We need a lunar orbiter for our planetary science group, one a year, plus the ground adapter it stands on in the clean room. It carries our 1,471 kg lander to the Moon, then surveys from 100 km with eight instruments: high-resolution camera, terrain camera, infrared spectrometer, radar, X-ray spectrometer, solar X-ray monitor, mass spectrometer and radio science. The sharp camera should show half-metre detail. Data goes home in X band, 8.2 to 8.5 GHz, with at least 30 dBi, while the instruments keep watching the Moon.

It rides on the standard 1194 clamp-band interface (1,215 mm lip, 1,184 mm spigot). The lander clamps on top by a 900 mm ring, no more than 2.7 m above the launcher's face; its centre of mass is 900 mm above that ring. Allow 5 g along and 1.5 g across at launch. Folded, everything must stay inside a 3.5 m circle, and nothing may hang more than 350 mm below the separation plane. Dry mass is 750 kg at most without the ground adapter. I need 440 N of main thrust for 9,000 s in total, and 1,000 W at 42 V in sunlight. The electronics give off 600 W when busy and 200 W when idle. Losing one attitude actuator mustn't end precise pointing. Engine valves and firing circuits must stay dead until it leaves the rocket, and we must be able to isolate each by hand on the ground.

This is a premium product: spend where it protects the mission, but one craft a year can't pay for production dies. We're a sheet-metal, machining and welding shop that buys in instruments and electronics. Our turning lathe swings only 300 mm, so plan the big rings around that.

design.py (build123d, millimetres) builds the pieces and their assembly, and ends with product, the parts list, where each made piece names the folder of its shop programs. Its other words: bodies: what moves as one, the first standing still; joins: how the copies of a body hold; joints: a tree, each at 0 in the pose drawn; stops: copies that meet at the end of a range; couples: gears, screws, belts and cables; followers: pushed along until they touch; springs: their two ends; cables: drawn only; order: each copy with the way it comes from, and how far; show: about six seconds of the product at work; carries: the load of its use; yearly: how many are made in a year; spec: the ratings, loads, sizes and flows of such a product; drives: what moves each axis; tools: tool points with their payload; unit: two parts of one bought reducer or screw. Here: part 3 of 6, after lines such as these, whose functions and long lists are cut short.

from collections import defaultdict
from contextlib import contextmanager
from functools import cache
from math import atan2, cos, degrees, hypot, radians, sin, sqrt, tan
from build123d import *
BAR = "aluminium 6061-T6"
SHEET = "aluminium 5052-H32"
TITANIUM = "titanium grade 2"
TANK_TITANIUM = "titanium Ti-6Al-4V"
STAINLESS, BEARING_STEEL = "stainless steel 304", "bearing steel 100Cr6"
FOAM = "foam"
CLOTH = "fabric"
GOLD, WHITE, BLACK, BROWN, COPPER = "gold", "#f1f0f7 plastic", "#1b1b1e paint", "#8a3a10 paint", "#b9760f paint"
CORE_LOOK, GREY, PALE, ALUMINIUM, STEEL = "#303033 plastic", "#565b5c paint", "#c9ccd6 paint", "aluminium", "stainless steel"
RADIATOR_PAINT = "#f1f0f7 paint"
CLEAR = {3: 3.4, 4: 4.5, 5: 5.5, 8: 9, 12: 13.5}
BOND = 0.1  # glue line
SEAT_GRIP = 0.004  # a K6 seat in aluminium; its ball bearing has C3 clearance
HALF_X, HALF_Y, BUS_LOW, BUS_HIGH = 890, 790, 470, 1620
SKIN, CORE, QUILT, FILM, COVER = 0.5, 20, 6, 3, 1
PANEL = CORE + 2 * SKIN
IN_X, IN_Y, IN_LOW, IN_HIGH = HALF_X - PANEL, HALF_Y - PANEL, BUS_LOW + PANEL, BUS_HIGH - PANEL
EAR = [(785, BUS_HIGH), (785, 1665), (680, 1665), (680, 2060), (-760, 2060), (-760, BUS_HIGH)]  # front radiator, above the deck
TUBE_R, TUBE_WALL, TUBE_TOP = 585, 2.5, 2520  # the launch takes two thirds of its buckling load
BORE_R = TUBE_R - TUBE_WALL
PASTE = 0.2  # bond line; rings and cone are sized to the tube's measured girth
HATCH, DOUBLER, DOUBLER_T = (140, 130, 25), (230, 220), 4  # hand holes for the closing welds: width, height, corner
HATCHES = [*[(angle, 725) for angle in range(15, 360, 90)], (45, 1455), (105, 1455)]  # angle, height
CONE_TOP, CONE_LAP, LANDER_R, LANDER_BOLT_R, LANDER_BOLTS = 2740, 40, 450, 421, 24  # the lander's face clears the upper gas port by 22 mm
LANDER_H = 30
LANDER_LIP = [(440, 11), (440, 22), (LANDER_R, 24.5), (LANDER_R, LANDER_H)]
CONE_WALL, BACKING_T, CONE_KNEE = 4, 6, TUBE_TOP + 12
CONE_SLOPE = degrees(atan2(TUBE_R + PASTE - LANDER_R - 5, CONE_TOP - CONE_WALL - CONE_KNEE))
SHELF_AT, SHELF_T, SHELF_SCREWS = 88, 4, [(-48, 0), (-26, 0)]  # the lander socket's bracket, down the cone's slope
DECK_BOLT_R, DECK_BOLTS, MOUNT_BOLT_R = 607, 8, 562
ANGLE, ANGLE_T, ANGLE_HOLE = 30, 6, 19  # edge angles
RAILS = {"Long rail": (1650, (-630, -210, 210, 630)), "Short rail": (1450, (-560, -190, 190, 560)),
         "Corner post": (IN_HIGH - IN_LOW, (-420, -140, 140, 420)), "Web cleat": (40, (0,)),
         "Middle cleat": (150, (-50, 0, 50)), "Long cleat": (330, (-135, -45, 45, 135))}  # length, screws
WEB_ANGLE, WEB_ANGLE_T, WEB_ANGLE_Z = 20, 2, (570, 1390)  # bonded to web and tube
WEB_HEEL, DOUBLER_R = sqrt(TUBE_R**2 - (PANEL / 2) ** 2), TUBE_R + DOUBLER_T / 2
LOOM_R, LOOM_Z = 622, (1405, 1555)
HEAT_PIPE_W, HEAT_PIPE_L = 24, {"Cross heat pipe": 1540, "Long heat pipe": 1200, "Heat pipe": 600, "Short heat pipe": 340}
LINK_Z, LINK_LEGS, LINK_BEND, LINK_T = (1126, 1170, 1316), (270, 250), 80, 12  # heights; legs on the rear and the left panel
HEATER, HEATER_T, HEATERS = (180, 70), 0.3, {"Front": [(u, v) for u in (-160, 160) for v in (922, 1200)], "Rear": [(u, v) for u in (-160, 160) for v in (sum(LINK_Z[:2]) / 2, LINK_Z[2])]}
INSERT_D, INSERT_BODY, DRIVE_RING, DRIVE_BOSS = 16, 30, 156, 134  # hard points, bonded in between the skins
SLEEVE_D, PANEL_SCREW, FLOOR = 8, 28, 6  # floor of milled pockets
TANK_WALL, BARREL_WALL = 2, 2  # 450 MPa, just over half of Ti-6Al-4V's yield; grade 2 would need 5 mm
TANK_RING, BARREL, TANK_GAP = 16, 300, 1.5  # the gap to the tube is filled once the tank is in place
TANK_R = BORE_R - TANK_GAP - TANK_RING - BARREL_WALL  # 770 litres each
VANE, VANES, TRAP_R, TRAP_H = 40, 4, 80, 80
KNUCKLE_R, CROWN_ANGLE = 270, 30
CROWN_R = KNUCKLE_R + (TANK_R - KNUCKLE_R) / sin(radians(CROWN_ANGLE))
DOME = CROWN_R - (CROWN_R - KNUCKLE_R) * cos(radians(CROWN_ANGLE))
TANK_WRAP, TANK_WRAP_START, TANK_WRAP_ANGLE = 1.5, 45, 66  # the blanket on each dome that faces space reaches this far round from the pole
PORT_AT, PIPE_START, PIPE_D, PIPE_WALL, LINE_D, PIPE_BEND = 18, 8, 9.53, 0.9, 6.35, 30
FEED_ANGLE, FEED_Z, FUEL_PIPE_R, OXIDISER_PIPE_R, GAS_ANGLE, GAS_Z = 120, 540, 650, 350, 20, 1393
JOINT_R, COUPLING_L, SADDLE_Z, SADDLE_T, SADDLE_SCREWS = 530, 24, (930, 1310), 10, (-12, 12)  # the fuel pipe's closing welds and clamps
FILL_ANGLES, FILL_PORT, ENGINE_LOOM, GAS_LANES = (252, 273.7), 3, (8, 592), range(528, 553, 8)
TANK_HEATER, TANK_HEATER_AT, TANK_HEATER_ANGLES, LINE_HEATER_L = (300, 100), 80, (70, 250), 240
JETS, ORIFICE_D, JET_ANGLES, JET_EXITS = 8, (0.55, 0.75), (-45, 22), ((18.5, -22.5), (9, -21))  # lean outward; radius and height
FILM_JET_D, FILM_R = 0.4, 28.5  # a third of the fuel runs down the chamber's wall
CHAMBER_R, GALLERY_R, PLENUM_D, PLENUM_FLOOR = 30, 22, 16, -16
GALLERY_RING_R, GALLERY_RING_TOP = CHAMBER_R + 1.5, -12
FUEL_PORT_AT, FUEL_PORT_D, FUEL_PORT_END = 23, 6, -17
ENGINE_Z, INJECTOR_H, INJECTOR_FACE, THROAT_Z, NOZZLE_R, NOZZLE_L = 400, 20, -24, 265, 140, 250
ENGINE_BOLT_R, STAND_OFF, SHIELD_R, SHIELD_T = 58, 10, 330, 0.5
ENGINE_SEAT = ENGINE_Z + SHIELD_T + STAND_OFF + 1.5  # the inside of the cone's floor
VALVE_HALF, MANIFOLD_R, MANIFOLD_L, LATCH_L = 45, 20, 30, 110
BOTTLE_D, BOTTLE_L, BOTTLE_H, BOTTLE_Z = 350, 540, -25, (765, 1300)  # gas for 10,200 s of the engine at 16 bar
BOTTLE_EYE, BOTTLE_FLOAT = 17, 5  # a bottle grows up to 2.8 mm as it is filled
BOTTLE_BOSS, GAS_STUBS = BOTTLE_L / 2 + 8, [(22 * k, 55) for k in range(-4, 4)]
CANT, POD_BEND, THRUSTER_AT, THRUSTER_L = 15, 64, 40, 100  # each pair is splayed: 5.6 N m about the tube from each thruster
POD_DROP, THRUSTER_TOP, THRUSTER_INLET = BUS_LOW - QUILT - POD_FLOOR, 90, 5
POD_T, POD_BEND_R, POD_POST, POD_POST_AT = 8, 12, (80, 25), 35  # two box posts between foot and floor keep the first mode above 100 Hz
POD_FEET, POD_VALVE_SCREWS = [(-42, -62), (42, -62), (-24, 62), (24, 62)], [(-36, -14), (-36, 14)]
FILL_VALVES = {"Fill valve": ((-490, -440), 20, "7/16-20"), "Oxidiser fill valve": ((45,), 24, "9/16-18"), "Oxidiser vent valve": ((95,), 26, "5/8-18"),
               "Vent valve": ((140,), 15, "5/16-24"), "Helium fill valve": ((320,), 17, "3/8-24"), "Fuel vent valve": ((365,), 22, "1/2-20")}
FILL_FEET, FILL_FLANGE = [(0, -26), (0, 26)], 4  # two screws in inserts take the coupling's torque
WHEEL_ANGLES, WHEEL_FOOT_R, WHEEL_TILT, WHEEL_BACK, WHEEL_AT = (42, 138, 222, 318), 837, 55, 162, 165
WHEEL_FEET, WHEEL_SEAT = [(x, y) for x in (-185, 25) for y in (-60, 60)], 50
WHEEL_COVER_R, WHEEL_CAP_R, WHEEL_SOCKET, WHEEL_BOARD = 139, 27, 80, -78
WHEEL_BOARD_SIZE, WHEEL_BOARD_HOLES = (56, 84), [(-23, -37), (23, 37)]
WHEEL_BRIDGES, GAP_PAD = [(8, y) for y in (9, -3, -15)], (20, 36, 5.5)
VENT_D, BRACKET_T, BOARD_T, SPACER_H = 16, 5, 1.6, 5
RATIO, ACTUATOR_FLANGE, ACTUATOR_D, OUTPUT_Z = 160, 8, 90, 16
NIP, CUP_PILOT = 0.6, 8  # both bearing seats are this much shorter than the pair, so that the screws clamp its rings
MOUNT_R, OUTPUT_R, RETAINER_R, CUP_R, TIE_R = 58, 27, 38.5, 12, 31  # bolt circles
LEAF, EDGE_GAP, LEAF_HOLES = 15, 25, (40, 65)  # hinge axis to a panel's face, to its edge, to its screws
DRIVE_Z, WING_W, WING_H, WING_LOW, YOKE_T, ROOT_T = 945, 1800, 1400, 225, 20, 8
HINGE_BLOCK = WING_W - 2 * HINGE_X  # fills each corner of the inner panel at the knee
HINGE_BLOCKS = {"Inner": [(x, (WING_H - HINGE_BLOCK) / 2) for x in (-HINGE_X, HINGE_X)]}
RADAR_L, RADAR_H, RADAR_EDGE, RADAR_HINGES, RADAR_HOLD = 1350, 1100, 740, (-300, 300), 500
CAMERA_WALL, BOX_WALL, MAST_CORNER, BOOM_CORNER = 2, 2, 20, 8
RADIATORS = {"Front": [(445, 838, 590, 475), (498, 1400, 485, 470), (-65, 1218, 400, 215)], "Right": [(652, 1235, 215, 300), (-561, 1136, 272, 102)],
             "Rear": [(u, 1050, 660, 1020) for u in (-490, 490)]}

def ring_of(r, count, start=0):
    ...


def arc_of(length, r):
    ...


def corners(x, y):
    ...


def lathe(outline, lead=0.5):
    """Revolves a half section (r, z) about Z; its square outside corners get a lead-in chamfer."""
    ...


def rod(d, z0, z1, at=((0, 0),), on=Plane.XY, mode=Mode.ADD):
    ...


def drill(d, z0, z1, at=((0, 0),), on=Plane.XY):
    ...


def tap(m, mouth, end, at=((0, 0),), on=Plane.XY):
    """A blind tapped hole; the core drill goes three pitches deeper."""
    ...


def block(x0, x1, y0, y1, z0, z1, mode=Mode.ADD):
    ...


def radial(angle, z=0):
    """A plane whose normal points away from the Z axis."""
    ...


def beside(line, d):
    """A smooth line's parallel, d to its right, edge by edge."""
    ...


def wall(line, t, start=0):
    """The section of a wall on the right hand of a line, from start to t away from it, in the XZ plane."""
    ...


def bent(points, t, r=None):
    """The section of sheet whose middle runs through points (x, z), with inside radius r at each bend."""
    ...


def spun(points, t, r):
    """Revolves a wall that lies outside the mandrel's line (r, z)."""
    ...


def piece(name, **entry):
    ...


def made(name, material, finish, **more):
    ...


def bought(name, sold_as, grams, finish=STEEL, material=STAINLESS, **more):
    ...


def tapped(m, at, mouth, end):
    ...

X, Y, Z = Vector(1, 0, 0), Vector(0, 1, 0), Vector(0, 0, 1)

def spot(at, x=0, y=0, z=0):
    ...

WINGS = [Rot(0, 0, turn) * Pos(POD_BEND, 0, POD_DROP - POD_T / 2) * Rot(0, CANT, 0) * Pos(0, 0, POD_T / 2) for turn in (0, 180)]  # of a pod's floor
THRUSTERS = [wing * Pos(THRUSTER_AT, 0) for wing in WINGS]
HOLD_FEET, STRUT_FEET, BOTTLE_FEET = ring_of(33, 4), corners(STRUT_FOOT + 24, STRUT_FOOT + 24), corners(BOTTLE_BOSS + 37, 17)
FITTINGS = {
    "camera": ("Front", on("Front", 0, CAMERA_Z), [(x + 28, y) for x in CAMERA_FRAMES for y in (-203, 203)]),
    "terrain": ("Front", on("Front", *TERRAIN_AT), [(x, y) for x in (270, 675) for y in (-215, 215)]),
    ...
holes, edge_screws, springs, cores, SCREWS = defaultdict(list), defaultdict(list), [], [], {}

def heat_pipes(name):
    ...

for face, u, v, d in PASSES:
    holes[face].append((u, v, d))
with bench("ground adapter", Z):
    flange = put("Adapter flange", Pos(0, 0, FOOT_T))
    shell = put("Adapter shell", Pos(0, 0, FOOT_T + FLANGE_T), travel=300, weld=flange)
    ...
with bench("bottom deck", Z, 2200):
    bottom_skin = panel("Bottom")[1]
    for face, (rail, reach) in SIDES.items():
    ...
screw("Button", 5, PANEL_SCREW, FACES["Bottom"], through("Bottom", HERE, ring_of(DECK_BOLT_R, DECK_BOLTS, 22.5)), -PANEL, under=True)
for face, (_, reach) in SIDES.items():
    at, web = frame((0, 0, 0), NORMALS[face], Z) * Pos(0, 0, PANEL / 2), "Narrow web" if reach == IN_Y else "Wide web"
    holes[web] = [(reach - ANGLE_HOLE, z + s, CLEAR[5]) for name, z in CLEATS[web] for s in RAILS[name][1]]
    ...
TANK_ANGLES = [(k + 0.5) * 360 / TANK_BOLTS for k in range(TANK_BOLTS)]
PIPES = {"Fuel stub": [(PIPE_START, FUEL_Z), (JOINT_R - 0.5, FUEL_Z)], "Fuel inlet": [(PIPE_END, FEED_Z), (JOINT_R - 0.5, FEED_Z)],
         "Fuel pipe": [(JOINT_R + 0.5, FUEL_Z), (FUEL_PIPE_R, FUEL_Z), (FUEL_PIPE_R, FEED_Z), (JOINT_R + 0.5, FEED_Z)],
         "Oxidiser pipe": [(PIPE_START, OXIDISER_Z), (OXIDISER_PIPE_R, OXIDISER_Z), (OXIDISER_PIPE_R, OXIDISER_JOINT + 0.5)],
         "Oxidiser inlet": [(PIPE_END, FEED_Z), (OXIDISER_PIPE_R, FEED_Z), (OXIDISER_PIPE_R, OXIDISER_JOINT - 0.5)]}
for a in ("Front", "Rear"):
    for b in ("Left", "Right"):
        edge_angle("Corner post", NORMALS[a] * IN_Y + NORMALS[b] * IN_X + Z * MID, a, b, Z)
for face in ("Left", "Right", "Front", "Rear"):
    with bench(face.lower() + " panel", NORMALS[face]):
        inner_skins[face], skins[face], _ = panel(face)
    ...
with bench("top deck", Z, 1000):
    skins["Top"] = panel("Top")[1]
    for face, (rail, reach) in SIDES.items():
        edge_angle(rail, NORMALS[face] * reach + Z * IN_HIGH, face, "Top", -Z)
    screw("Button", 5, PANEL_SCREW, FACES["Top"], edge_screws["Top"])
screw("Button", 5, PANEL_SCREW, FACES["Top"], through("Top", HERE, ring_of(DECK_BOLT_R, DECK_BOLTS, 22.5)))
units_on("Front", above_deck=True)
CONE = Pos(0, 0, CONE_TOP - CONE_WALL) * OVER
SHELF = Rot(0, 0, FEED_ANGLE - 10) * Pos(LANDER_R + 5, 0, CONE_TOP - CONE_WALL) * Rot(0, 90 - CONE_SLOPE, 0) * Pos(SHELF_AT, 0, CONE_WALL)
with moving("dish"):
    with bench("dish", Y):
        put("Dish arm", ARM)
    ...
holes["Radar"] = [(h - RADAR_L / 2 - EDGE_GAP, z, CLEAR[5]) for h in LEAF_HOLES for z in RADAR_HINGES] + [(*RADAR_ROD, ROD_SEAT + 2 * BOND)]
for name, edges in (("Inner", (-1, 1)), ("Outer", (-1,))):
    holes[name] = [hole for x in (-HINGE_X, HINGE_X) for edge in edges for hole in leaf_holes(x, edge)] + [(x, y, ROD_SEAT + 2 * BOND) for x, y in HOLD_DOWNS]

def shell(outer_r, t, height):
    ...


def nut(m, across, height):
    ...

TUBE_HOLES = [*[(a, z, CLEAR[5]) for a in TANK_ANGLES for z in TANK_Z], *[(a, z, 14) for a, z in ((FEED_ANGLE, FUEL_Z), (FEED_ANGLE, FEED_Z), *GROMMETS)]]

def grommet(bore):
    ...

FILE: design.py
@bought("Grommet", "push-in rubber bush for a 14 mm hole, bore 7", 1, "black rubber", "rubber FKM")
def make_grommet():
    return grommet(7)


@bought("Pipe grommet", "push-in rubber bush for a 14 mm hole, bore 9.5", 1, "black rubber", "rubber FKM")
def make_pipe_grommet():
    return grommet(9.5)


@cache
def hatch():
    """A hand hole about the X axis, square to the tube's wall all round."""
    w, h, r = HATCH
    with BuildPart() as p:
        with BuildSketch(Plane.XZ.rotated((0, 0, -arc_of(w, TUBE_R) / 2))), Locations((TUBE_R, 0)):
            Rectangle(20, h)
        revolve(axis=Axis.Z, revolution_arc=arc_of(w, TUBE_R))
        fillet([edge for edge in p.edges().filter_by(GeomType.LINE) if edge.length < 21], r)
    return p.part


@made("Thrust tube", SHEET, BLACK)
def make_thrust_tube():
    with BuildPart() as p:
        shell(TUBE_R, TUBE_WALL, TUBE_TOP - BUS_LOW)
        for angle, z, d in TUBE_HOLES:
            drill(d, BORE_R - 2, TUBE_R + 1, on=radial(angle, z - BUS_LOW))
        with Locations(*[Rot(0, 0, angle) * Pos(0, 0, z - BUS_LOW) for angle, z in HATCHES]):
            add(hatch(), mode=Mode.SUBTRACT)
    return p.part


@made("Hatch doubler", SHEET, ALUMINIUM)
def make_hatch_doubler():
    arc = arc_of(DOUBLER[0], DOUBLER_R)
    with BuildPart() as p:  # gives back the section that the hatch takes
        with BuildSketch(Plane.XZ), Locations((TUBE_R, 0)):
            Rectangle(DOUBLER_T, DOUBLER[1], align=Align.MIN)
        revolve(axis=Axis.Z, revolution_arc=arc)
        add(Rot(0, 0, arc / 2) * Pos(0, 0, DOUBLER[1] / 2) * hatch(), mode=Mode.SUBTRACT)
    return p.part


@made("Deck ring", BAR, ALUMINIUM)
def make_deck_ring():
    with BuildPart() as p:
        lathe([(TUBE_R + PASTE, -30), (TUBE_R + 5, -30), (TUBE_R + 5, -8), (625, -8), (625, 0), (TUBE_R + PASTE, 0)], 0)
        drill(5, -8, 0, ring_of(DECK_BOLT_R, DECK_BOLTS, 22.5))
    return p.part

@made("Adapter cone", SHEET, BLACK)
def make_adapter_cone():
    top = CONE_TOP - CONE_WALL
    with BuildPart() as p:
        spun([(405, 0), (LANDER_R + 5, 0), (TUBE_R + PASTE, top - CONE_KNEE), (TUBE_R + PASTE, top - TUBE_TOP + CONE_LAP)], CONE_WALL, 10)
        drill(CLEAR[8], -CONE_WALL, 0, ring_of(LANDER_BOLT_R, LANDER_BOLTS))
        drill(CLEAR[5], -CONE_WALL - 1, 1, SHELF_SCREWS, Plane(CONE.inverse() * SHELF))
    return p.part


@made("Backing ring", SHEET, GOLD)
def make_backing_ring():
    with BuildPart() as p:  # clamps the cone's lip to the lander ring right out to its bend
        lathe([(410, 0), (LANDER_R - 1, 0), (LANDER_R - 1, BACKING_T), (410, BACKING_T)], 0)
        drill(CLEAR[8], 0, BACKING_T, ring_of(LANDER_BOLT_R, LANDER_BOLTS))
    return p.part


@made("Lander ring", BAR, GOLD)
def make_lander_ring():
    with BuildPart() as p:  # V lip for the clamp band and push-off springs that come with the lander
        lathe([(410, 0), (LANDER_R, 0), (LANDER_R, 10), (440, 10), *LANDER_LIP[1:], (435, LANDER_H), (435, 27), (432, 27), (432, 10), (410, 10)], 0)
        drill(8, 0, 10, ring_of(LANDER_BOLT_R, LANDER_BOLTS))
        drill(3, LANDER_H - 5, LANDER_H, [(0, 439)])  # the recess centres the lander, and its pin clocks it here
    return p.part


@made("Socket bracket", SHEET, GOLD)
def make_socket_bracket():
    t = SHELF_T / 2
    with BuildPart() as p:
        extrude(bent([(-60, t), (0, t), (36 * sin(radians(CONE_SLOPE)), t + 36 * cos(radians(CONE_SLOPE)))], SHELF_T, 5), 22, both=True)
        drill(5, 0, SHELF_T, SHELF_SCREWS)
    return p.part


@bought("Lander socket", "pull-apart umbilical connector, 37 way, keyed", 150)
def make_lander_socket():
    with BuildPart() as p:  # pulls apart upward
        block(-11, 11, -20, 20, 0, 76)
        block(-7, 7, -14, 14, 76, 82)
    return p.part


# ================================================================ sandwich panels, their blankets and angles
def pierce(cuts):
    for u, v, d in cuts:
        with Locations((u, v)):
            Circle(d / 2, mode=Mode.SUBTRACT)


def window(u, v, w, h, r, turn=0):
    with Locations((u, v)):
        RectangleRounded(w, h, r, rotation=turn, mode=Mode.SUBTRACT)


HARD_POINTS = {INSERT_D: INSERT_BODY, DRIVE_BOSS: DRIVE_RING}  # through the skins: in the core


@cache
def bus_outline(face, blanket=False):
    """A panel or its blanket in the face's own coordinates. Screw heads lie under the blanket; inserts and cables pass through it."""
    half = {"Front": HALF_X + QUILT * blanket, "Right": HALF_Y if blanket else IN_Y}
    with BuildSketch() as s:
        if face in ("Top", "Bottom"):
            low = IN_Y if face == "Top" or not blanket else HALF_Y + QUILT
            wide, high = (HALF_X + QUILT, HALF_Y + QUILT) if blanket else (IN_X, IN_Y)
            Polygon((-wide, -low), (wide, -low), (wide, high), (-wide, high), align=None)
            Circle(628 if blanket and face == "Bottom" else TUBE_R + 4, mode=Mode.SUBTRACT)
            if face == "Top":  # the fuel pipe and the lander's umbilical
                window(*ring_of(TUBE_R + 30, 1, FEED_ANGLE)[0], 110, 36, 12, FEED_ANGLE)
        else:
            wide = half["Front" if face in ("Front", "Rear") else "Right"]
            Polygon((-wide, BUS_LOW), (wide, BUS_LOW), (wide, BUS_HIGH), *EAR * (face == "Front"), (-wide, BUS_HIGH), align=None)
        if face == "Right":
            for z in BOTTLE_Z:
                window(0, z, 2 * BOTTLE_BOSS + 30, BOTTLE_D + 12, BOTTLE_D / 2)
                if blanket:  # it passes over the brackets
                    window(0, z, 2 * BOTTLE_BOSS + 104, 56, 3)
        for radiator in RADIATORS.get(face, []) * blanket:
            window(*radiator, 20)
        pierce([(u, v, d + (1 if blanket else 2 * BOND) * (d in HARD_POINTS)) for u, v, d in holes[face]
                if not blanket or d > CLEAR[5] and not any(abs(u - x) < w / 2 and abs(v - y) < h / 2 for x, y, w, h in RADIATORS.get(face, []))])
    return s.sketch


@cache
def web_outline(name):
    reach = IN_Y if name == "Narrow web" else IN_X
    with BuildSketch() as s:
        notch = ANGLE + 1
        Polygon((TUBE_R, IN_LOW), (reach - notch, IN_LOW), (reach - notch, IN_LOW + notch), (reach, IN_LOW + notch), (reach, IN_HIGH - notch),
                (reach - notch, IN_HIGH - notch), (reach - notch, IN_HIGH), (TUBE_R + 41, IN_HIGH), (TUBE_R + 41, IN_HIGH - 32),
                (TUBE_R, IN_HIGH - 32), align=None)
        window(LOOM_R, sum(LOOM_Z) / 2, 44, LOOM_Z[1] - LOOM_Z[0] + 14, 6)
        if reach == IN_Y:
            window(reach, DRIVE_Z, 300, 120, 30)
        else:
            window(LOOM_R, GAS_LANES[1], 30, 46, 6)
            for z in BOTTLE_Z:
                window(HALF_X + QUILT + BOTTLE_H, z, BOTTLE_D + 12, BOTTLE_D + 12, BOTTLE_D / 2)
        pierce(holes[name])
    return s.sketch


@cache
def leaf_outline(name):
    with BuildSketch() as s:
        Rectangle(*((RADAR_L, RADAR_H) if name == "Radar" else (WING_W, WING_H)))
        pierce(holes[name])
    return s.sketch


def layer(outline, t):
    with BuildPart() as p:
        extrude(outline, t, dir=Z)
    return p.part


def core_of(outline, name):
    with BuildPart() as p:
        extrude(outline(name), CORE, dir=Z)
        drill(SLEEVE_D + 2 * BOND, 0, CORE, [(u, v) for u, v, d in holes[name] if d == CLEAR[5]])
        for u, v, d in [hole for hole in holes[name] if hole[2] in HARD_POINTS]:
            drill(HARD_POINTS[d] + 2 * BOND, 0, CORE, [(u, v)])
        for kind, u, v in heat_pipes(name):
            with BuildSketch(), Locations((u, v)):
                RectangleRounded(HEAT_PIPE_L[kind] + 2, HEAT_PIPE_W + 2, 2)
            extrude(amount=CORE, mode=Mode.SUBTRACT)
    return p.part


def heat_pipe_entry(name):
    return bought(name, f"ammonia heat pipe, grooved aluminium with two flanges, {CORE} x {HEAT_PIPE_W} x {HEAT_PIPE_L[name]}, 150 W", HEAT_PIPE_L[name] * 0.35, ALUMINIUM, "aluminium 6063-T6")


def heat_pipe(name):
    with BuildPart() as p:
        with BuildSketch(Plane.YZ), Locations((0, CORE / 2)):
            Rectangle(HEAT_PIPE_W, CORE)
            with Locations((-HEAT_PIPE_W / 2, 0), (HEAT_PIPE_W / 2, 0)):
                Rectangle(12, CORE - 2, mode=Mode.SUBTRACT)
        extrude(amount=HEAT_PIPE_L[name] / 2, both=True)
    return p.part


@heat_pipe_entry("Cross heat pipe")
def make_cross_heat_pipe():
    return heat_pipe("Cross heat pipe")


@bought("Corner heat pipe", f"ammonia heat pipe, grooved aluminium with one flange, {LINK_T} x {HEAT_PIPE_W}, bent to 90 degrees, 150 W", 130, ALUMINIUM, "aluminium 6063-T6")
def make_corner_heat_pipe():
    with BuildPart() as p:  # its bend clears the corner post
        with BuildLine() as flange:
            FilletPolyline((0, LINK_LEGS[1]), (0, 0), (LINK_LEGS[0], 0), radius=LINK_BEND)
        extrude(wall(flange.line, -2), HEAT_PIPE_W / 2, both=True)
        extrude(wall(flange.line, -LINK_T, -2), 5, both=True)
    return p.part


@bought("Panel heater", "polyimide foil heater 180 x 70, 42 V 40 W, with thermostat, thermal fuse and thermistor", 12, "#b9760f plastic", "polyimide")
def make_panel_heater():
    return patch(*HEATER, HEATER_T)


@heat_pipe_entry("Long heat pipe")
def make_long_heat_pipe():
    return heat_pipe("Long heat pipe")


@heat_pipe_entry("Heat pipe")
def make_heat_pipe():
    return heat_pipe("Heat pipe")


@heat_pipe_entry("Short heat pipe")
def make_short_heat_pipe():
    return heat_pipe("Short heat pipe")


@bought("Sleeve", "aluminium spacer 8 x 5.3 x 20", 1.5, ALUMINIUM, BAR)
def make_sleeve():
    return sleeve_of(2.65, SLEEVE_D / 2, 0, CORE, 0)


@made("Front skin", SHEET, RADIATOR_PAINT)
def make_front_skin():
    return layer(bus_outline("Front"), SKIN)


@made("Front core", FOAM, CORE_LOOK)
def make_front_core():
    return core_of(bus_outline, "Front")


@made("Front blanket", CLOTH, GOLD)
def make_front_blanket():
    return layer(bus_outline("Front", True), QUILT)


@made("Right skin", SHEET, RADIATOR_PAINT)
def make_right_skin():
    return layer(bus_outline("Right"), SKIN)


@made("Right core", FOAM, CORE_LOOK)
def make_right_core():
    return core_of(bus_outline, "Right")


@made("Right blanket", CLOTH, GOLD)
def make_right_blanket():
    return layer(bus_outline("Right", True), QUILT)


@made("Rear skin", SHEET, RADIATOR_PAINT)
def make_rear_skin():
    return layer(bus_outline("Rear"), SKIN)


@made("Rear core", FOAM, CORE_LOOK)
def make_rear_core():
    return core_of(bus_outline, "Rear")


@made("Rear blanket", CLOTH, GOLD)
def make_rear_blanket():
    return layer(bus_outline("Rear", True), QUILT)


@made("Left skin", SHEET, RADIATOR_PAINT)
def make_left_skin():
    return layer(bus_outline("Left"), SKIN)


@made("Left core", FOAM, CORE_LOOK)
def make_left_core():
    return core_of(bus_outline, "Left")


@made("Left blanket", CLOTH, GOLD)
def make_left_blanket():
    return layer(bus_outline("Left", True), QUILT)


@made("Top skin", SHEET, BLACK)
def make_top_skin():
    return layer(bus_outline("Top"), SKIN)


@made("Top core", FOAM, CORE_LOOK)
def make_top_core():
    return core_of(bus_outline, "Top")


@made("Top blanket", CLOTH, GOLD)
def make_top_blanket():
    return layer(bus_outline("Top", True), QUILT)


@made("Bottom skin", SHEET, BLACK)
def make_bottom_skin():
    return layer(bus_outline("Bottom"), SKIN)


@made("Bottom core", FOAM, CORE_LOOK)
def make_bottom_core():
    return core_of(bus_outline, "Bottom")


@made("Bottom blanket", CLOTH, GOLD)
def make_bottom_blanket():
    return layer(bus_outline("Bottom", True), QUILT)


@made("Narrow web skin", SHEET, BLACK)
def make_narrow_web_skin():
    return layer(web_outline("Narrow web"), SKIN)


@made("Narrow web core", FOAM, CORE_LOOK)
def make_narrow_web_core():
    return core_of(web_outline, "Narrow web")


@made("Wide web skin", SHEET, BLACK)
def make_wide_web_skin():
    return layer(web_outline("Wide web"), SKIN)


@made("Wide web core", FOAM, CORE_LOOK)
def make_wide_web_core():
    return core_of(web_outline, "Wide web")


@made("Inner skin", SHEET, BLACK)
def make_inner_skin():
    return layer(leaf_outline("Inner"), SKIN)


@made("Inner core", FOAM, CORE_LOOK)
def make_inner_core():
    half = HINGE_BLOCK / 2 + BOND
    with BuildPart() as p:
        add(core_of(leaf_outline, "Inner"))
        for x, y in HINGE_BLOCKS["Inner"]:
            block(x - half, x + half, y - half, y + half, 0, CORE, Mode.SUBTRACT)
    return p.part


@made("Hinge block", BAR, ALUMINIUM)
def make_hinge_block():
    half = HINGE_BLOCK / 2
    with BuildPart() as p:  # hands the knee hinge's moment to both skins
        block(-half, half, -half, half, SKIN - PANEL, -SKIN)
        drill(CLEAR[5], SKIN - PANEL, -SKIN, [(0, half + EDGE_GAP - h) for h in LEAF_HOLES])
    return p.part


@made("Outer skin", SHEET, BLACK)
def make_outer_skin():
    return layer(leaf_outline("Outer"), SKIN)


@made("Outer core", FOAM, CORE_LOOK)
def make_outer_core():
    return core_of(leaf_outline, "Outer")


@made("Radar skin", SHEET, BLACK)
def make_radar_skin():
    return layer(leaf_outline("Radar"), SKIN)


@made("Radar core", FOAM, CORE_LOOK)
def make_radar_core():
    return core_of(leaf_outline, "Radar")


def angle_bar(name):
    length, stations = RAILS[name]
    with BuildPart() as p:
        with BuildSketch():
            Polygon((0, 0), (ANGLE, 0), (ANGLE, ANGLE_T), (ANGLE_T, ANGLE_T), (ANGLE_T, ANGLE), (0, ANGLE), align=None)
        extrude(amount=length / 2, both=True)
        drill(5, 0, ANGLE_T, [(ANGLE_HOLE, s) for s in stations], Plane.YZ)
        drill(5, 0, ANGLE_T, [(s, ANGLE_HOLE) for s in stations], Plane.ZX)
    return p.part


@made("Long rail", BAR, ALUMINIUM)
def make_long_rail():
    return angle_bar("Long rail")


@made("Short rail", BAR, ALUMINIUM)
def make_short_rail():
    return angle_bar("Short rail")


@made("Corner post", BAR, ALUMINIUM)
def make_corner_post():
    return angle_bar("Corner post")


@made("Web cleat", BAR, ALUMINIUM)
def make_web_cleat():
    return angle_bar("Web cleat")


@made("Middle cleat", BAR, ALUMINIUM)
def make_middle_cleat():
    return angle_bar("Middle cleat")


@made("Long cleat", BAR, ALUMINIUM)
def make_long_cleat():
    return angle_bar("Long cleat")


@made("Web angle", BAR, ALUMINIUM)
def make_web_angle():
    leg, t = WEB_ANGLE, WEB_ANGLE_T
    with BuildPart() as p:
        with BuildSketch():
            Polygon((0, 0), (leg, 0), (leg, t), (t, t), (t, leg), (0, leg), align=None)
        extrude(amount=(WEB_ANGLE_Z[1] - WEB_ANGLE_Z[0]) / 2, both=True)
    return p.part


def hard_point(d, bore=0, lead=0.5):
    """Its body lies between the skins and is bonded to both and to the core; its collar stands off each fitting by the blanket's thickness."""
    collar, body = d / 2, HARD_POINTS[d] / 2
    lathe([(bore / 2, -PANEL), (collar, -PANEL), (collar, SKIN - PANEL), (body, SKIN - PANEL), (body, -SKIN), (collar, -SKIN), (collar, QUILT), (bore / 2, QUILT)], lead)


@made("Insert", BAR, ALUMINIUM)
def make_insert():
    with BuildPart() as p:  # it laps each skin by 6.5 mm; a pull of 430 N is 0.23 MPa of shear in the core
        hard_point(INSERT_D, lead=0.2)
        tap(5, QUILT, QUILT - 16)
    return p.part


@made("Drive ring", BAR, ALUMINIUM)
def make_drive_ring():
    with BuildPart() as p:  # the wing's 68 N m are 0.18 MPa of shear in the core
        hard_point(DRIVE_BOSS, ACTUATOR_D + 2)
        tap(5, QUILT, QUILT - 16, FITTINGS["wing drive"][2])
    return p.part


@bought("Cable bush", "rubber cable bush 18 x 13 x 26", 4, "black rubber", "rubber FKM")
def make_cable_bush():
    return sleeve_of(6.5, 8.95, -PANEL, QUILT - 1, 0.5)


@bought("Wide bush", "rubber cable bush 30 x 24 x 26", 9, "black rubber", "rubber FKM")
def make_wide_bush():
    return sleeve_of(12, 14.95, -PANEL, QUILT - 1, 0.5)


# ================================================================ tanks, engine, thrusters
def dome_line(start, end=90):
    """Crown and knuckle of a tank's dome, from near the pole toward the equator."""
    first = degrees(atan2(start, sqrt(CROWN_R**2 - start**2)))
    with BuildLine() as line:
        CenterArc((0, CROWN_R), CROWN_R, first - 90, CROWN_ANGLE - first)
        CenterArc((TANK_R - KNUCKLE_R, DOME), KNUCKLE_R, CROWN_ANGLE - 90, end - CROWN_ANGLE)
    return line


@made("Tank dome", TANK_TITANIUM, GOLD)
def make_tank_dome():
    with BuildPart() as p:
        revolve(wall(dome_line(start=12).line, TANK_WALL), Axis.Z)
    return p.part


def tank_blanket_line():
    """The dome's outside (r, z), with a neck turned up round the port."""
    with BuildLine() as line:
        add(dome_line(TANK_WRAP_START, TANK_WRAP_ANGLE).line)
        crown = line.edges().sort_by(Axis.X)[0]
        neck = JernArc(crown @ 0, -(crown % 0), 20, 60, mode=Mode.PRIVATE)
    return Wire(beside(Wire([ThreePointArc(neck @ 1, neck @ 0.5, neck @ 0), *line.edges()]), TANK_WALL))


@made("Tank blanket", CLOTH, GOLD)
def make_tank_blanket():
    line = tank_blanket_line()
    with BuildPart() as p:
        revolve(wall(line, TANK_WRAP), Axis.Z)
        split(bisect_by=Plane.XY.offset((line @ 0).Y + 0.5))
        split(bisect_by=Plane.XY.offset((line @ 1).Y - TANK_WRAP), keep=Keep.BOTTOM)
    return p.part


@made("Tank barrel", TANK_TITANIUM, "titanium")
def make_tank_barrel():
    with BuildPart() as p:
        shell(TANK_R + BARREL_WALL, BARREL_WALL, BARREL)
    return p.part


@made("Tank ring", TANK_TITANIUM, "titanium")
def make_tank_ring():
    inner, half = TANK_R + BARREL_WALL, TANK_RING / 2
    with BuildPart() as p:
        lathe([(inner, -half), (inner + TANK_RING, -half), (inner + TANK_RING, half), (inner, half)], 0)
        for angle in TANK_ANGLES:
            tap(5, BORE_R + 1, BORE_R - 11, on=radial(angle))
        drill(8, -half, half, ring_of(inner + half, 1, GAS_ANGLE + 10))  # the fuel tank's gas line
    return p.part


@bought("Tank shim", "filled epoxy potting resin, poured as a liquid shim", 110, "#8d9094 plastic", "resin")
def make_tank_shim():
    with BuildPart() as p:  # injected through the screw holes
        lathe([(BORE_R - TANK_GAP, -TANK_RING / 2), (BORE_R, -TANK_RING / 2), (BORE_R, TANK_RING / 2), (BORE_R - TANK_GAP, TANK_RING / 2)], 0)
        for angle in TANK_ANGLES:
            drill(CLEAR[5], BORE_R - 3, BORE_R + 1, on=radial(angle))
    return p.part


@bought("Tank heater", "polyimide foil heater 300 x 100, 42 V 15 W, with thermostat, thermal fuse and thermistor", 25, "#b9760f plastic", "polyimide")
def make_tank_heater():
    r = TANK_R + BARREL_WALL
    arc = arc_of(TANK_HEATER[0], r)
    with BuildPart() as p:
        with BuildSketch(Plane.XZ.rotated((0, 0, -arc / 2))), Locations((r + HEATER_T / 2, 0)):
            Rectangle(HEATER_T, TANK_HEATER[1])
        revolve(axis=Axis.Z, revolution_arc=arc)
    return p.part


@bought("Line heater", "polyimide heater tape for 3/8 inch pipe, 42 V 3 W, with thermostat, thermal fuse and thermistor", 5, "#b9760f plastic", "polyimide")
def make_line_heater():
    return sleeve_of(PIPE_D / 2 + 0.03, PIPE_D / 2 + 0.6, 0, LINE_HEATER_L, 0)


def tank_port(socket_d):
    with BuildPart() as p:
        lathe([(0, -TANK_WALL), (11.8, -TANK_WALL), (11.8, 0), (20, 0), (20, 3), (14, 3), (14, 28), (0, 28)])
        drill(12, -TANK_WALL, PORT_AT + 6)
        drill(socket_d, 0, 14, on=radial(0, PORT_AT))
    return p.part


@made("Tank port", TANK_TITANIUM, "titanium")
def make_tank_port():
    return tank_port(9.6)  # socket for 3/8 inch pipe


@made("Gas port", TANK_TITANIUM, "titanium")
def make_gas_port():
    return tank_port(6.4)  # socket for 1/4 inch pipe


@made("Manifold", TITANIUM, "titanium")
def make_manifold():
    with BuildPart() as p:  # sockets for the tank's 3/8 inch pipe, and for 1/4 inch pipe: the four pods and a fill valve
        lathe([(6, 0), (MANIFOLD_R, 0), (MANIFOLD_R, MANIFOLD_L), (4.8, MANIFOLD_L), (4.8, MANIFOLD_L - 8), (6, MANIFOLD_L - 8)])
        for k in range(5):
            drill(6.4, 0, MANIFOLD_R, on=radial(180 + 72 * k, MANIFOLD_L / 2))
    return p.part


@made("Tank vane", TANK_TITANIUM, "titanium")
def make_tank_vane():
    with BuildPart() as p:  # propellant creeps along its root to the trap
        with BuildSketch():
            add(Rot(-90, 0, 0) * wall(dome_line(start=TRAP_R + 4.5).line, -VANE, -0.05))
        extrude(amount=1)
    return p.part


@made("Barrel vane", TANK_TITANIUM, "titanium")
def make_barrel_vane():
    with BuildPart() as p:  # joins the vanes of the two domes
        block(-VANE, -0.05, 0.5 - BARREL / 2, BARREL / 2 - 0.5, 0, 1)
    return p.part


@bought("Outlet trap", "surface-tension propellant trap 160 x 80, 1.5 litre, with sponge and 30 micron screen", 550, "titanium", TITANIUM)
def make_outlet_trap():
    foot = CROWN_R - sqrt(CROWN_R**2 - TRAP_R**2)
    with BuildPart() as p:  # stays full, and feeds the thrusters until their push has settled the tank; a screened window at each vane
        lathe([(0, TRAP_H), (TRAP_R, TRAP_H), (TRAP_R, foot), (TRAP_R - 1, foot), (TRAP_R - 1, TRAP_H - 1), (0, TRAP_H - 1)], 0)
        for k in range(VANES):
            drill(30, TRAP_R - 5, TRAP_R + 1, on=radial(360 / VANES * k, 24))
    return p.part


def feed_pipe(name):
    points = PIPES[name]
    with BuildPart() as p:
        with BuildLine(Plane.XZ) as path:
            FilletPolyline(*points, radius=PIPE_BEND) if len(points) > 2 else Line(*points)
        with BuildSketch(Plane((points[0][0], 0, points[0][1]), z_dir=X)):
            Circle(PIPE_D / 2)
            Circle(PIPE_D / 2 - PIPE_WALL, mode=Mode.SUBTRACT)
        sweep(path=path.line)
    return p.part


@made("Fuel stub", TITANIUM, "titanium")
def make_fuel_stub():
    return feed_pipe("Fuel stub")


@made("Fuel pipe", TITANIUM, "titanium")
def make_fuel_pipe():
    return feed_pipe("Fuel pipe")


@made("Fuel inlet", TITANIUM, "titanium")
def make_fuel_inlet():
    return feed_pipe("Fuel inlet")


@made("Oxidiser pipe", TITANIUM, "titanium")
def make_oxidiser_pipe():
    return feed_pipe("Oxidiser pipe")


@made("Oxidiser inlet", TITANIUM, "titanium")
def make_oxidiser_inlet():
    return feed_pipe("Oxidiser inlet")


@bought("Pipe coupling", "socket-weld coupling for 3/8 inch pipe", 6, "titanium", TITANIUM)
def make_pipe_coupling():
    return sleeve_of(4.8, 6.3, -COUPLING_L / 2, COUPLING_L / 2, 0)


@made("Pipe saddle", SHEET, ALUMINIUM)
def make_pipe_saddle():
    with BuildPart() as p:
        with BuildSketch():
            Polygon((TUBE_R - 3, -40), (TUBE_R + 8, -40), (FUEL_PIPE_R, -18), (FUEL_PIPE_R, 18), (TUBE_R + 8, 40), (TUBE_R - 3, 40), align=None)
        extrude(amount=SADDLE_T)
        drill(2 * TUBE_R, 0, SADDLE_T)
        drill(PIPE_D, 0, SADDLE_T, [(FUEL_PIPE_R, 0)])
        tap(4, FUEL_PIPE_R, FUEL_PIPE_R - 9, [(y, SADDLE_T / 2) for y in SADDLE_SCREWS], Plane.YZ)
    return p.part


@made("Pipe cap", SHEET, ALUMINIUM)
def make_pipe_cap():
    with BuildPart() as p:  # stands 0.5 off the saddle, so that it grips the pipe
        block(FUEL_PIPE_R + 0.5, FUEL_PIPE_R + 9, -18, 18, 0, SADDLE_T)
        drill(PIPE_D, 0, SADDLE_T, [(FUEL_PIPE_R, 0)])
        drill(CLEAR[4], FUEL_PIPE_R, FUEL_PIPE_R + 9, [(y, SADDLE_T / 2) for y in SADDLE_SCREWS], Plane.YZ)
    return p.part


CONE_RISE = BUS_LOW + 1.5 - ENGINE_SEAT


@made("Engine cone", SHEET, GOLD)
def make_engine_cone():
    with BuildPart() as p:  # carries the engine
        spun([(46, 0), (90, 0), (535, CONE_RISE), (575, CONE_RISE)], 1.5, 12)
        drill(CLEAR[5], -2, 1, ring_of(ENGINE_BOLT_R, 4, FEED_ANGLE + 45))
        drill(6.4, CONE_RISE - 2, CONE_RISE + 1, ring_of(MOUNT_BOLT_R, DECK_BOLTS))
    return p.part


@made("Heat shield", TITANIUM, "titanium")
def make_heat_shield():
    with BuildPart() as p:  # keeps the chamber's glow off the engine cone
        spun([(46, 0), (90, 0), (SHIELD_R, 25)], SHIELD_T, 12)
        drill(CLEAR[5], -2, 1, ring_of(ENGINE_BOLT_R, 4, 45))
    return p.part


@bought("Engine stand-off", "titanium spacer 9 x 5.3 x 10", 2, "titanium", TITANIUM)
def make_engine_stand_off():
    return sleeve_of(2.65, 4.5, 0, STAND_OFF, 0)


@piece("Clinch nut", bought="CLINCH M5")
def make_clinch_nut():
    with BuildPart() as p:
        lathe([(2.5, -0.9), (3.2, -0.9), (3.2, 0), (4.35, 0), (4.35, 2), (2.5, 2)], 0)
    return p.part


VALVE_SCREWS = [(0, -33), (0, 33)]
JET_PLANES = [[Plane(Rot(0, 0, (k + 0.5) * 360 / JETS) * Pos(r, 0, z) * Rot(0, -lean, 0)) for k in range(JETS)] for lean, (r, z) in zip(JET_ANGLES, JET_EXITS)]


@made("Injector", TITANIUM, "titanium")
def make_injector():
    face, land = INJECTOR_FACE, CHAMBER_R - 0.05
    with BuildPart() as p:  # oxidiser from the plenum on the axis, fuel from the gallery that its ring closes; they meet on a ring 5 mm under the face
        lathe([(0, face + 3), (17, face + 3), (20, face), (land, face), (land, face + 3), (GALLERY_R, face + 3), (GALLERY_R, -13), (land, -13),
               (land, GALLERY_RING_TOP), (GALLERY_RING_R, GALLERY_RING_TOP), (GALLERY_RING_R, -10),
               (70, -10), (70, 0), (45, 0), (45, INJECTOR_H), (PLENUM_D / 2, INJECTOR_H), (PLENUM_D / 2, PLENUM_FLOOR), (0, PLENUM_FLOOR)])
        drill(5, -10, 0, ring_of(ENGINE_BOLT_R, 4, 45))
        tap(4, INJECTOR_H, INJECTOR_H - 9, VALVE_SCREWS)
        drill(FUEL_PORT_D, FUEL_PORT_END, INJECTOR_H, [(FUEL_PORT_AT, 0)])
        with Locations((FUEL_PORT_AT, 0, FUEL_PORT_END)):  # the drill's point
            Cone(0, FUEL_PORT_D / 2, FUEL_PORT_D / 2 / tan(radians(59)), align=(Align.CENTER, Align.CENTER, Align.MAX), mode=Mode.SUBTRACT)
        for d, planes in zip(ORIFICE_D, JET_PLANES):
            for plane in planes:
                drill(d, -0.5, 7, on=plane)
        drill(FILM_JET_D, face, face + 3, ring_of(FILM_R, JETS, 180 / JETS))
    return p.part


@made("Gallery ring", TITANIUM, "titanium")
def make_gallery_ring():
    return sleeve_of(CHAMBER_R, GALLERY_RING_R, INJECTOR_FACE, GALLERY_RING_TOP)  # fuel leaves the gallery by the orifices only


THRUST_CHAMBER = "440 N radiation-cooled thrust chamber with nozzle, silicide-coated niobium C-103, titanium weld collar"


@bought("Chamber", THRUST_CHAMBER, 800, GREY, "niobium C-103")
def make_chamber():
    r, end, collar, step = CHAMBER_R, THROAT_Z - ENGINE_Z, GALLERY_RING_R + 0.05, INJECTOR_FACE - 0.5
    with BuildPart() as p:  # an 18 mm throat gives 440 N at 9 bar, L* is 0.8 m; under the fuel film it settles near 1,580 K, and the coat bears 1,650
        lathe([(r, step), (collar, step), (collar, -10), (collar + 3, -10), (collar + 3, step - 2), (r + 3, step - 6),
               (r + 3, end + 47), (24, end + 20), (24, end), (20, end), (9, end + 19), (9, end + 23), (r, end + 50)])
    return p.part


@bought("Nozzle", THRUST_CHAMBER, 1450, GREY, "niobium C-103")
def make_nozzle():
    with BuildPart() as p:
        with BuildLine() as bell:
            Line((20, 0), (26, 0))
            neck = JernArc((26, 0), (1, 0), 5, 55)
            TangentArc(neck @ 1, (NOZZLE_R, NOZZLE_L), tangent=neck % 1)
        revolve(wall(bell.line, 1), Axis.Z)
    return p.part


@bought("Engine valve", "bipropellant solenoid valve pair 42 V 40 W, two seats in series, shut without power, with face seals, 5 W heater and thermistor", 1400, material=TITANIUM)
def make_engine_valve():
    port = FEED_Z - ENGINE_Z - INJECTOR_H
    with BuildPart() as p:
        rod(88, 0, 5)
        block(-VALVE_HALF, VALVE_HALF, -24, 24, 5, port + 28)
        drill(CLEAR[4], 0, 5, VALVE_SCREWS)
        drill(6, 0, port + 3, [(FUEL_PORT_AT, 0), (0, 0)])
        drill(10, 0, 1.2, [(FUEL_PORT_AT, 0)])
        drill(21, 0, 1.2)
        block(13, 15.5, -45, 45, 0, 1, Mode.SUBTRACT)  # vents a leak of either seal before it meets the other liquid
        drill(6, FUEL_PORT_AT, VALVE_HALF, on=radial(0, port))
        drill(6, 0, VALVE_HALF, on=radial(180, port))
    return p.part


@piece("Valve seal", bought="ORING 7x1.5", material="rubber FFKM", finish="black rubber")
def make_valve_seal():
    with BuildPart() as p:  # perfluoroelastomer, good to 300 C, squeezed 20%
        Torus(4.25, 0.75)
    return p.part


@piece("Plenum seal", bought="ORING 18x1.5", material="rubber FFKM", finish="black rubber")
def make_plenum_seal():
    with BuildPart() as p:
        Torus(9.75, 0.75)
    return p.part


@bought("Latch valve", "latching propellant valve with 15 micron filter, 42 V, with 3 W heater and thermistor", 900, material=TITANIUM)
def make_latch_valve():
    with BuildPart() as p:
        lathe([(3, 0), (8, 0), (8, 20), (24, 20), (24, LATCH_L - 25), (9, LATCH_L - 20), (9, LATCH_L), (3, LATCH_L)])
    return p.part


def fill_valve_entry(name, fluid):
    return bought(name, f"fill and drain valve for {fluid}, coupling {FILL_VALVES[name][2]} UNF, with two-bolt flange and cap", 130, PALE, TITANIUM)


def fill_valve(name):
    cap = FILL_VALVES[name][1] / 2
    with BuildPart() as p:
        with BuildSketch():
            SlotOverall(70, 32, rotation=90)
        extrude(amount=FILL_FLANGE)
        lathe([(0, -QUILT - PANEL - 12), (6.9, -QUILT - PANEL - 12), (6.9, 0), (cap + 2, 0), (cap + 2, 8), (cap, 8), (cap, 42), (0, 42)])
        drill(4, -QUILT - PANEL - 12, 14)
        drill(CLEAR[5], 0, FILL_FLANGE, FILL_FEET)
    return p.part


@fill_valve_entry("Fill valve", "fuel")
def make_fill_valve():
    return fill_valve("Fill valve")


@fill_valve_entry("Oxidiser fill valve", "oxidiser")
def make_oxidiser_fill_valve():
    return fill_valve("Oxidiser fill valve")


@fill_valve_entry("Oxidiser vent valve", "oxidiser vapour at 16 bar")
def make_oxidiser_vent_valve():
    return fill_valve("Oxidiser vent valve")


@fill_valve_entry("Fuel vent valve", "fuel vapour at 16 bar")
def make_fuel_vent_valve():
    return fill_valve("Fuel vent valve")


@fill_valve_entry("Vent valve", "clean helium at 16 bar, ahead of the check valves")
def make_vent_valve():
    return fill_valve("Vent valve")


@fill_valve_entry("Helium fill valve", "helium at 345 bar")
def make_helium_fill_valve():
    return fill_valve("Helium fill valve")


@bought("Helium bottle", "carbon-wrapped titanium pressure bottle 37 litre 345 bar, with one threaded and one sliding boss", 9500, BLACK, TITANIUM,
        threads=[{"male": True, "d": 16, "pitch": 1.5, "from": [0, 0, BOTTLE_BOSS + 14], "to": [0, 0, BOTTLE_BOSS + 3]}])
def make_helium_bottle():
    with BuildPart() as p:
        for d, mode in ((BOTTLE_D, Mode.ADD), (BOTTLE_D - 12, Mode.SUBTRACT)):
            with BuildSketch(Plane.XZ) as half:
                SlotCenterToCenter(BOTTLE_L - BOTTLE_D, d, rotation=90)
                split(bisect_by=Plane.YZ)
            revolve(half.sketch, Axis.Z, mode=mode)
        rod(30, BOTTLE_L / 2 - 3, BOTTLE_BOSS)  # the port's end is clamped to its bracket
        rod(BOTTLE_EYE - 0.1, BOTTLE_BOSS, BOTTLE_BOSS + 3)
        rod(16, BOTTLE_BOSS + 3, BOTTLE_BOSS + 14)
        rod(30, 3 - BOTTLE_L / 2, BOTTLE_FLOAT + 1 - BOTTLE_BOSS)  # the other slides in a bush
        rod(BOTTLE_EYE - 2.06, BOTTLE_FLOAT + 1 - BOTTLE_BOSS, -BOTTLE_BOSS - 9)
        drill(4, BOTTLE_L / 2 - 8, BOTTLE_BOSS - 2)
        drill(4, 0, 15, on=radial(0, BOTTLE_BOSS - 4))
    return p.part

@made("Bottle bracket", SHEET, ALUMINIUM)
def make_bottle_bracket():
    with BuildPart() as p:
        extrude(bent([(2, BOTTLE_H - 22), (2, 2), (49, 2)], 4, 5), 25, both=True)
        drill(BOTTLE_EYE, 0, 4, [(0, BOTTLE_H)], Plane.YZ)
        drill(CLEAR[5], 0, 4, [(x - BOTTLE_BOSS, y) for x, y in BOTTLE_FEET if x > 0])
    return p.part


@piece("Bottle nut", bought="ISO4035 M16x1.5")
def make_bottle_nut():
    return nut(16, 24, 8)


@bought("Bottle bush", "PTFE-lined plain bush 15 x 17 x 6", 2, "bronze", "phosphor bronze")
def make_bottle_bush():
    return sleeve_of(BOTTLE_EYE / 2 - 1, BOTTLE_EYE / 2 + 0.02, -1, 5)


THRUSTER_SCREWS = [(0, -26), (0, 26)]


def pod_floor(reach, t, below, half_width, r):
    """A sheet that follows the pod's floor, its middle `below` the floor's underside, out along both wings."""
    knee = POD_BEND + (POD_T / 2 + below) * tan(radians(CANT / 2))
    tip = spot(WINGS[0], reach, 0, below)
    extrude(bent([(-tip.X, tip.Z), (-knee, POD_DROP + below), (knee, POD_DROP + below), (tip.X, tip.Z)], t, r), half_width, both=True)


def thruster_holes(z0, z1):
    for at in THRUSTERS:
        drill(40, z0, z1, on=Plane(at))
        drill(CLEAR[3], z0, z1, THRUSTER_SCREWS, Plane(at))


@made("Pod foot", SHEET, ALUMINIUM)
def make_pod_foot():
    with BuildPart() as p:
        with BuildSketch():
            RectangleRounded(108, 148, 12)
        extrude(amount=POD_T)
        drill(30, 0, POD_T)
        drill(CLEAR[5], 0, POD_T, POD_FEET)
        drill(CLEAR[4], 0, POD_T, POD_VALVE_SCREWS)
    return p.part


@made("Pod post", BAR, ALUMINIUM)
def make_pod_post():
    with BuildPart() as p:
        box_tube(Plane.XY, *POD_POST, POD_DROP - 2 * POD_T)
        drill(4, -POD_POST[1] / 2, BOX_WALL - POD_POST[1] / 2, [(30, 0)], Plane.ZX)  # lets its air out
    return p.part


@made("Pod bracket", SHEET, ALUMINIUM)
def make_pod_bracket():
    with BuildPart() as p:
        pod_floor(THRUSTER_AT + 40, POD_T, -POD_T / 2, 52, POD_BEND_R)
        thruster_holes(-POD_T, 0)
    return p.part


@made("Pod shield", SHEET, "#f1f0f7 paint")
def make_pod_shield():
    straight, half = 32, 101
    with BuildPart() as p:
        pod_floor(straight, 1, 0.5, half, POD_BEND_R + POD_T)
        for wing in WINGS:
            with BuildSketch(Plane(wing * Pos(straight, 0))):
                Circle(half)
                split(bisect_by=Plane.YZ)
            extrude(amount=1)
        thruster_holes(0, 1)
        drill(12, POD_DROP, POD_DROP + 1, POD_FEET)  # the driver's way to the bracket's screws
    return p.part


@bought("Pod latch valve", "latching valve pair for two 1/4 inch propellant lines, with 15 micron filters, 42 V, with 3 W heater and thermistor", 350, material=TITANIUM, threads=tapped(4, POD_VALVE_SCREWS, 0, 9))
def make_pod_latch_valve():
    with BuildPart() as p:  # shuts off one pod, so that a leaking thruster doesn't cost the others
        block(-44, 5, -21, 21, 0, 28)
        drill(7, 0, 28, [(0, -THRUSTER_INLET), (0, THRUSTER_INLET)])
        drill(4, 0, 9, POD_VALVE_SCREWS)
    return p.part


@bought("Thruster", "22 N bipropellant thruster with valve pair 42 V, with 4 W valve heater and thermistor", 750, "#2a2523 paint", threads=tapped(3, THRUSTER_SCREWS, 0, 7))
def make_thruster():
    exit_z = -THRUSTER_L - POD_T
    with BuildPart() as p:
        lathe([(0, THRUSTER_TOP), (20, THRUSTER_TOP), (20, 40), (12, 35), (12, 8), (32, 8), (32, 0), (12, 0), (12, -37), (6, -50), (19, exit_z + 6), (19, exit_z),
               (18, exit_z), (2.5, -50), (9, -35), (9, -3), (0, -3)], 0)
        drill(4, -3, THRUSTER_TOP, [(0, -THRUSTER_INLET), (0, THRUSTER_INLET)])  # fuel and oxidiser
        drill(3, 0, 8, THRUSTER_SCREWS)
    return p.part


@made("Thruster cone", STAINLESS, "chrome")
def make_thruster_cone():
    with BuildPart() as p:
        spun([(20, 0), (33, 0), (53, 66)], 1, 2)
        drill(CLEAR[3], -1, 0, THRUSTER_SCREWS)
    return p.part


@bought("Nozzle cap", "silicone push-on cap, bore 37", 18, "#5a1512 plastic", "silicone")
def make_nozzle_cap():
    with BuildPart() as p:  # comes off before flight
        lathe([(0, 0), (18.5, 0), (18.5, -6), (23, -6), (23, 7), (0, 7)])
    return p.part


# ================================================================ reaction wheel
@made("Wheel bracket", SHEET, ALUMINIUM)
def make_wheel_bracket():
    t, rise = BRACKET_T / 2, WHEEL_BACK * tan(radians(WHEEL_TILT))
    slope = Plane(Pos(0, 0, t) * Rot(0, WHEEL_TILT, 0) * Pos(-WHEEL_AT, 0))
    with BuildPart() as p:
        extrude(bent([(42, t), (0, t), (-WHEEL_BACK, t + rise), (-WHEEL_BACK, t), (-200, t)], BRACKET_T, 6.5), 80, both=True)
        drill(5, 0, BRACKET_T, WHEEL_FEET)
        drill(CLEAR[5], -t, t, corners(WHEEL_SEAT, WHEEL_SEAT), slope)
        drill(44, -t, t, [(WHEEL_SOCKET, 0)], slope)
        drill(12, -t, t, on=slope)  # the wheel's vent
        with BuildSketch(Plane.YZ.offset(-WHEEL_BACK)):
            with Locations((0, 105)):
                RectangleRounded(124, 140, 15)
        extrude(amount=t, both=True, mode=Mode.SUBTRACT)
    return p.part


@made("Wheel base", BAR, ALUMINIUM)
def make_wheel_base():
    seat_r = (28 - SEAT_GRIP) / 2
    with BuildPart() as p:  # groove for an O-ring 253 x 3.5, squeezed 20%; seat for a 6001 C3, with a hole for the press's anvil under it
        lathe([(VENT_D / 2, 0), (146, 0), (146, 6), (130, 6), (130, 11.7), (127.45, 11.7), (127.45, 16.5), (130, 16.5), (130, 18), (32, 18), (32, 62), (22, 62), (22, 26),
               (19, 26), (19, 18), (seat_r, 18), (seat_r, 10), (12.5, 10), (12.5, 6), (VENT_D / 2, 6)])
        drill(4, 0, 6, ring_of(WHEEL_COVER_R, 4, 45))
        tap(3, 62, 54, ring_of(WHEEL_CAP_R, 3))
        tap(3, 18, 11, [(WHEEL_BOARD + x, y) for x, y in WHEEL_BOARD_HOLES])
        tap(5, 0, 12.5, corners(WHEEL_SEAT, WHEEL_SEAT))
        drill(20, 0, 18, [(WHEEL_SOCKET, 0)])
        drill(6, 15, 33, on=radial(180, 22))  # the stator's leads
    return p.part


@bought("Wheel vent", "press-in filter vent 16 x 5, sintered stainless steel, 2 micron", 5)
def make_wheel_vent():
    return sleeve_of(0, VENT_D / 2 + 0.02, 0.5, 5.5)  # lets the air out during the ascent, and keeps dust out


@made("Wheel cap", BAR, ALUMINIUM)
def make_wheel_cap():
    with BuildPart() as p:  # the upper 6001 slides in, and is bonded while the washer presses it
        lathe([(14.02, 56), (21.98, 56), (21.98, 62), (32, 62), (32, 68), (11, 68), (11, 65.5), (14.02, 65.5)])
        drill(CLEAR[3], 62, 68, ring_of(WHEEL_CAP_R, 3))
    return p.part


@bought("Wheel preload washer", "wave spring for bearing 6001, 3 free, 40 N at 1.5", 1)
def make_wheel_preload_washer():
    return sleeve_of(11.5, 13.8, 64, 65.5, 0)


@made("Wheel shaft", STAINLESS, STEEL)
def make_wheel_shaft():
    with BuildPart() as p:
        lathe([(0, 10), (6.003, 10), (6.003, 18), (8, 18), (8, 56), (6.003, 56), (6.003, 64.5), (5.99, 65), (5.99, 87.5), (0, 87.5)], 0.3)  # bearing seats k5
        tap(5, 87.5, 77.5)
    return p.part


@made("Flywheel", STAINLESS, STEEL)
def make_flywheel():
    with BuildPart() as p:  # 0.046 kg m2: 24 N m s at 5,000 rpm; it slides on, is clamped through spacer and inner ring to the shaft's shoulder, and is balanced there
        lathe([(6, 72), (112, 72), (112, 44), (126, 44), (126, 76), (14, 76), (14, 88), (6, 88)])
        drill(4, 0, 14, on=radial(0, 83))
    return p.part


@bought("Flywheel spacer", "bearing spacer 12 x 17 x 8, hardened, faces ground parallel", 7, material="stainless steel 420")
def make_flywheel_spacer():
    return sleeve_of(6.02, 8.5, 64, 72, 0.1)  # 85 mm2 under the flywheel: 47 MPa at the screw's 4 kN


@bought("Flywheel washer", "shaft end washer 5.3 x 20 x 3", 7)
def make_flywheel_washer():
    return sleeve_of(2.65, 10, 0, 3, 0)


@made("Wheel cover", SHEET, BLACK)
def make_wheel_cover():
    with BuildPart() as p:
        spun([(0, 0), (35, 0), (130.25, 16), (130.25, 92), (146, 92)], 1.5, 3.5)
        drill(CLEAR[4], 90, 93, ring_of(WHEEL_COVER_R, 4, 45))
    return p.part


@piece("Wheel seal", bought="ORING 253x3.5", material="rubber FKM", finish="black rubber")
def make_wheel_seal():
    with BuildPart() as p:
        Torus(128.85, 1.75)
    return p.part


def sleeve_of(inner, outer, z0, z1, lead=0.3):
    with BuildPart() as p:
        lathe([(inner, z0), (outer, z0), (outer, z1), (inner, z1)], lead)
    return p.part


@bought("Wheel stator", "frameless brushless motor 44 x 26, 28 V 3 A 0.1 N m, with Hall sensors", 190, "copper")
def make_wheel_stator():
    return sleeve_of(12.5, 21.97, 26, 52)


@bought("Wheel rotor", "frameless brushless motor 44 x 26, 28 V 3 A 0.1 N m, with Hall sensors", 55)
def make_wheel_rotor():
    return sleeve_of(8.03, 12, 26, 52)


WHEEL_BEARING = "deep-groove ball bearing 6001, 12 x 28 x 8, clearance C3"


@bought("Wheel bearing outer", WHEEL_BEARING, 15, material=BEARING_STEEL)
def make_wheel_bearing_outer():
    return sleeve_of(8.6, 14, 0, 8)


@bought("Wheel bearing inner", WHEEL_BEARING, 7, material=BEARING_STEEL)
def make_wheel_bearing_inner():
    return sleeve_of(6, 8.55, 0, 8, 0)


@bought("Wheel socket", "hermetic circular socket, 10 way 5 A, keyed", 30)
def make_wheel_socket():
    with BuildPart() as p:
        lathe([(0, -18), (9.95, -18), (9.95, 0), (14, 0), (14, 3), (10, 3), (10, 16), (8, 16), (8, 8), (0, 8)])
    return p.part


@bought("Board spacer", "aluminium spacer 6 x 3.2 x 5", 0.3, ALUMINIUM, BAR)
def make_board_spacer():
    return sleeve_of(1.6, 3, 0, SPACER_H, 0)


@bought("Gap pad", "soft thermal gap pad {} x {} x {}, 3 W/m K, insulating, silicone-free, adhesive on one face".format(*GAP_PAD), 9, "#8d9094 plastic", "rubber")
def make_gap_pad():
    return patch(*GAP_PAD)  # the board squeezes it; in vacuum it leads the bridges' heat into the base


def bare_board(size, at):
    with BuildPart() as p:
        block(-size[0] / 2, size[0] / 2, -size[1] / 2, size[1] / 2, 0, BOARD_T)
        drill(3.2, 0, BOARD_T, at)
    return p.part


@made("Wheel board", "FR4", "green plastic")
def make_wheel_board():
    return bare_board(WHEEL_BOARD_SIZE, WHEEL_BOARD_HOLES)


# ================================================================ actuator
GEAR = "strain wave reducer component set, size 20, 160:1, hollow, with Oldham hub"
STEPPER = "frameless stepper motor 52 x 22, two windings of 6 ohm, 1 A 0.25 N m, for a 28 V chopper"  # 15 N m at the output take 0.63 A and 4.8 W
DUPLEX = "preloaded angular-contact bearing pair 7007, 35 x 62 x 28"


@made("Actuator housing", BAR, ALUMINIUM)
def make_actuator_housing():
    with BuildPart() as p:
        lathe([(30.99, -NIP), (43.5, -NIP), (43.5, 0), (65, 0), (65, -ACTUATOR_FLANGE), (ACTUATOR_D / 2, -ACTUATOR_FLANGE), (ACTUATOR_D / 2, -50), (35, -50), (35, -47), (27.5, -47),
               (27.5, -28), (30.99, -28)])
        drill(CLEAR[5], -ACTUATOR_FLANGE, 0, ring_of(MOUNT_R, 4, 45))
        tap(3, -NIP, -7.5, ring_of(RETAINER_R, 4))
        tap(3, -47, -39.5, ring_of(TIE_R, 4, 45))
    return p.part


@bought("Output bearing outer", DUPLEX, 190)
def make_output_bearing_outer():
    return sleeve_of(22.05, 31, 0, 28)


@bought("Output bearing inner", DUPLEX, 110)
def make_output_bearing_inner():
    return sleeve_of(17.5, 22, 0, 28)


@made("Bearing retainer", BAR, ALUMINIUM)
def make_bearing_retainer():
    with BuildPart() as p:  # its lip and the shaft's collar leave a 0.3 labyrinth gap for the grease
        lathe([(26.5, 0), (43, 0), (43, 4), (21.3, 4), (21.3, 1), (26.5, 1)], 0.3)
        drill(CLEAR[3], 0, 4, ring_of(RETAINER_R, 4))
    return p.part
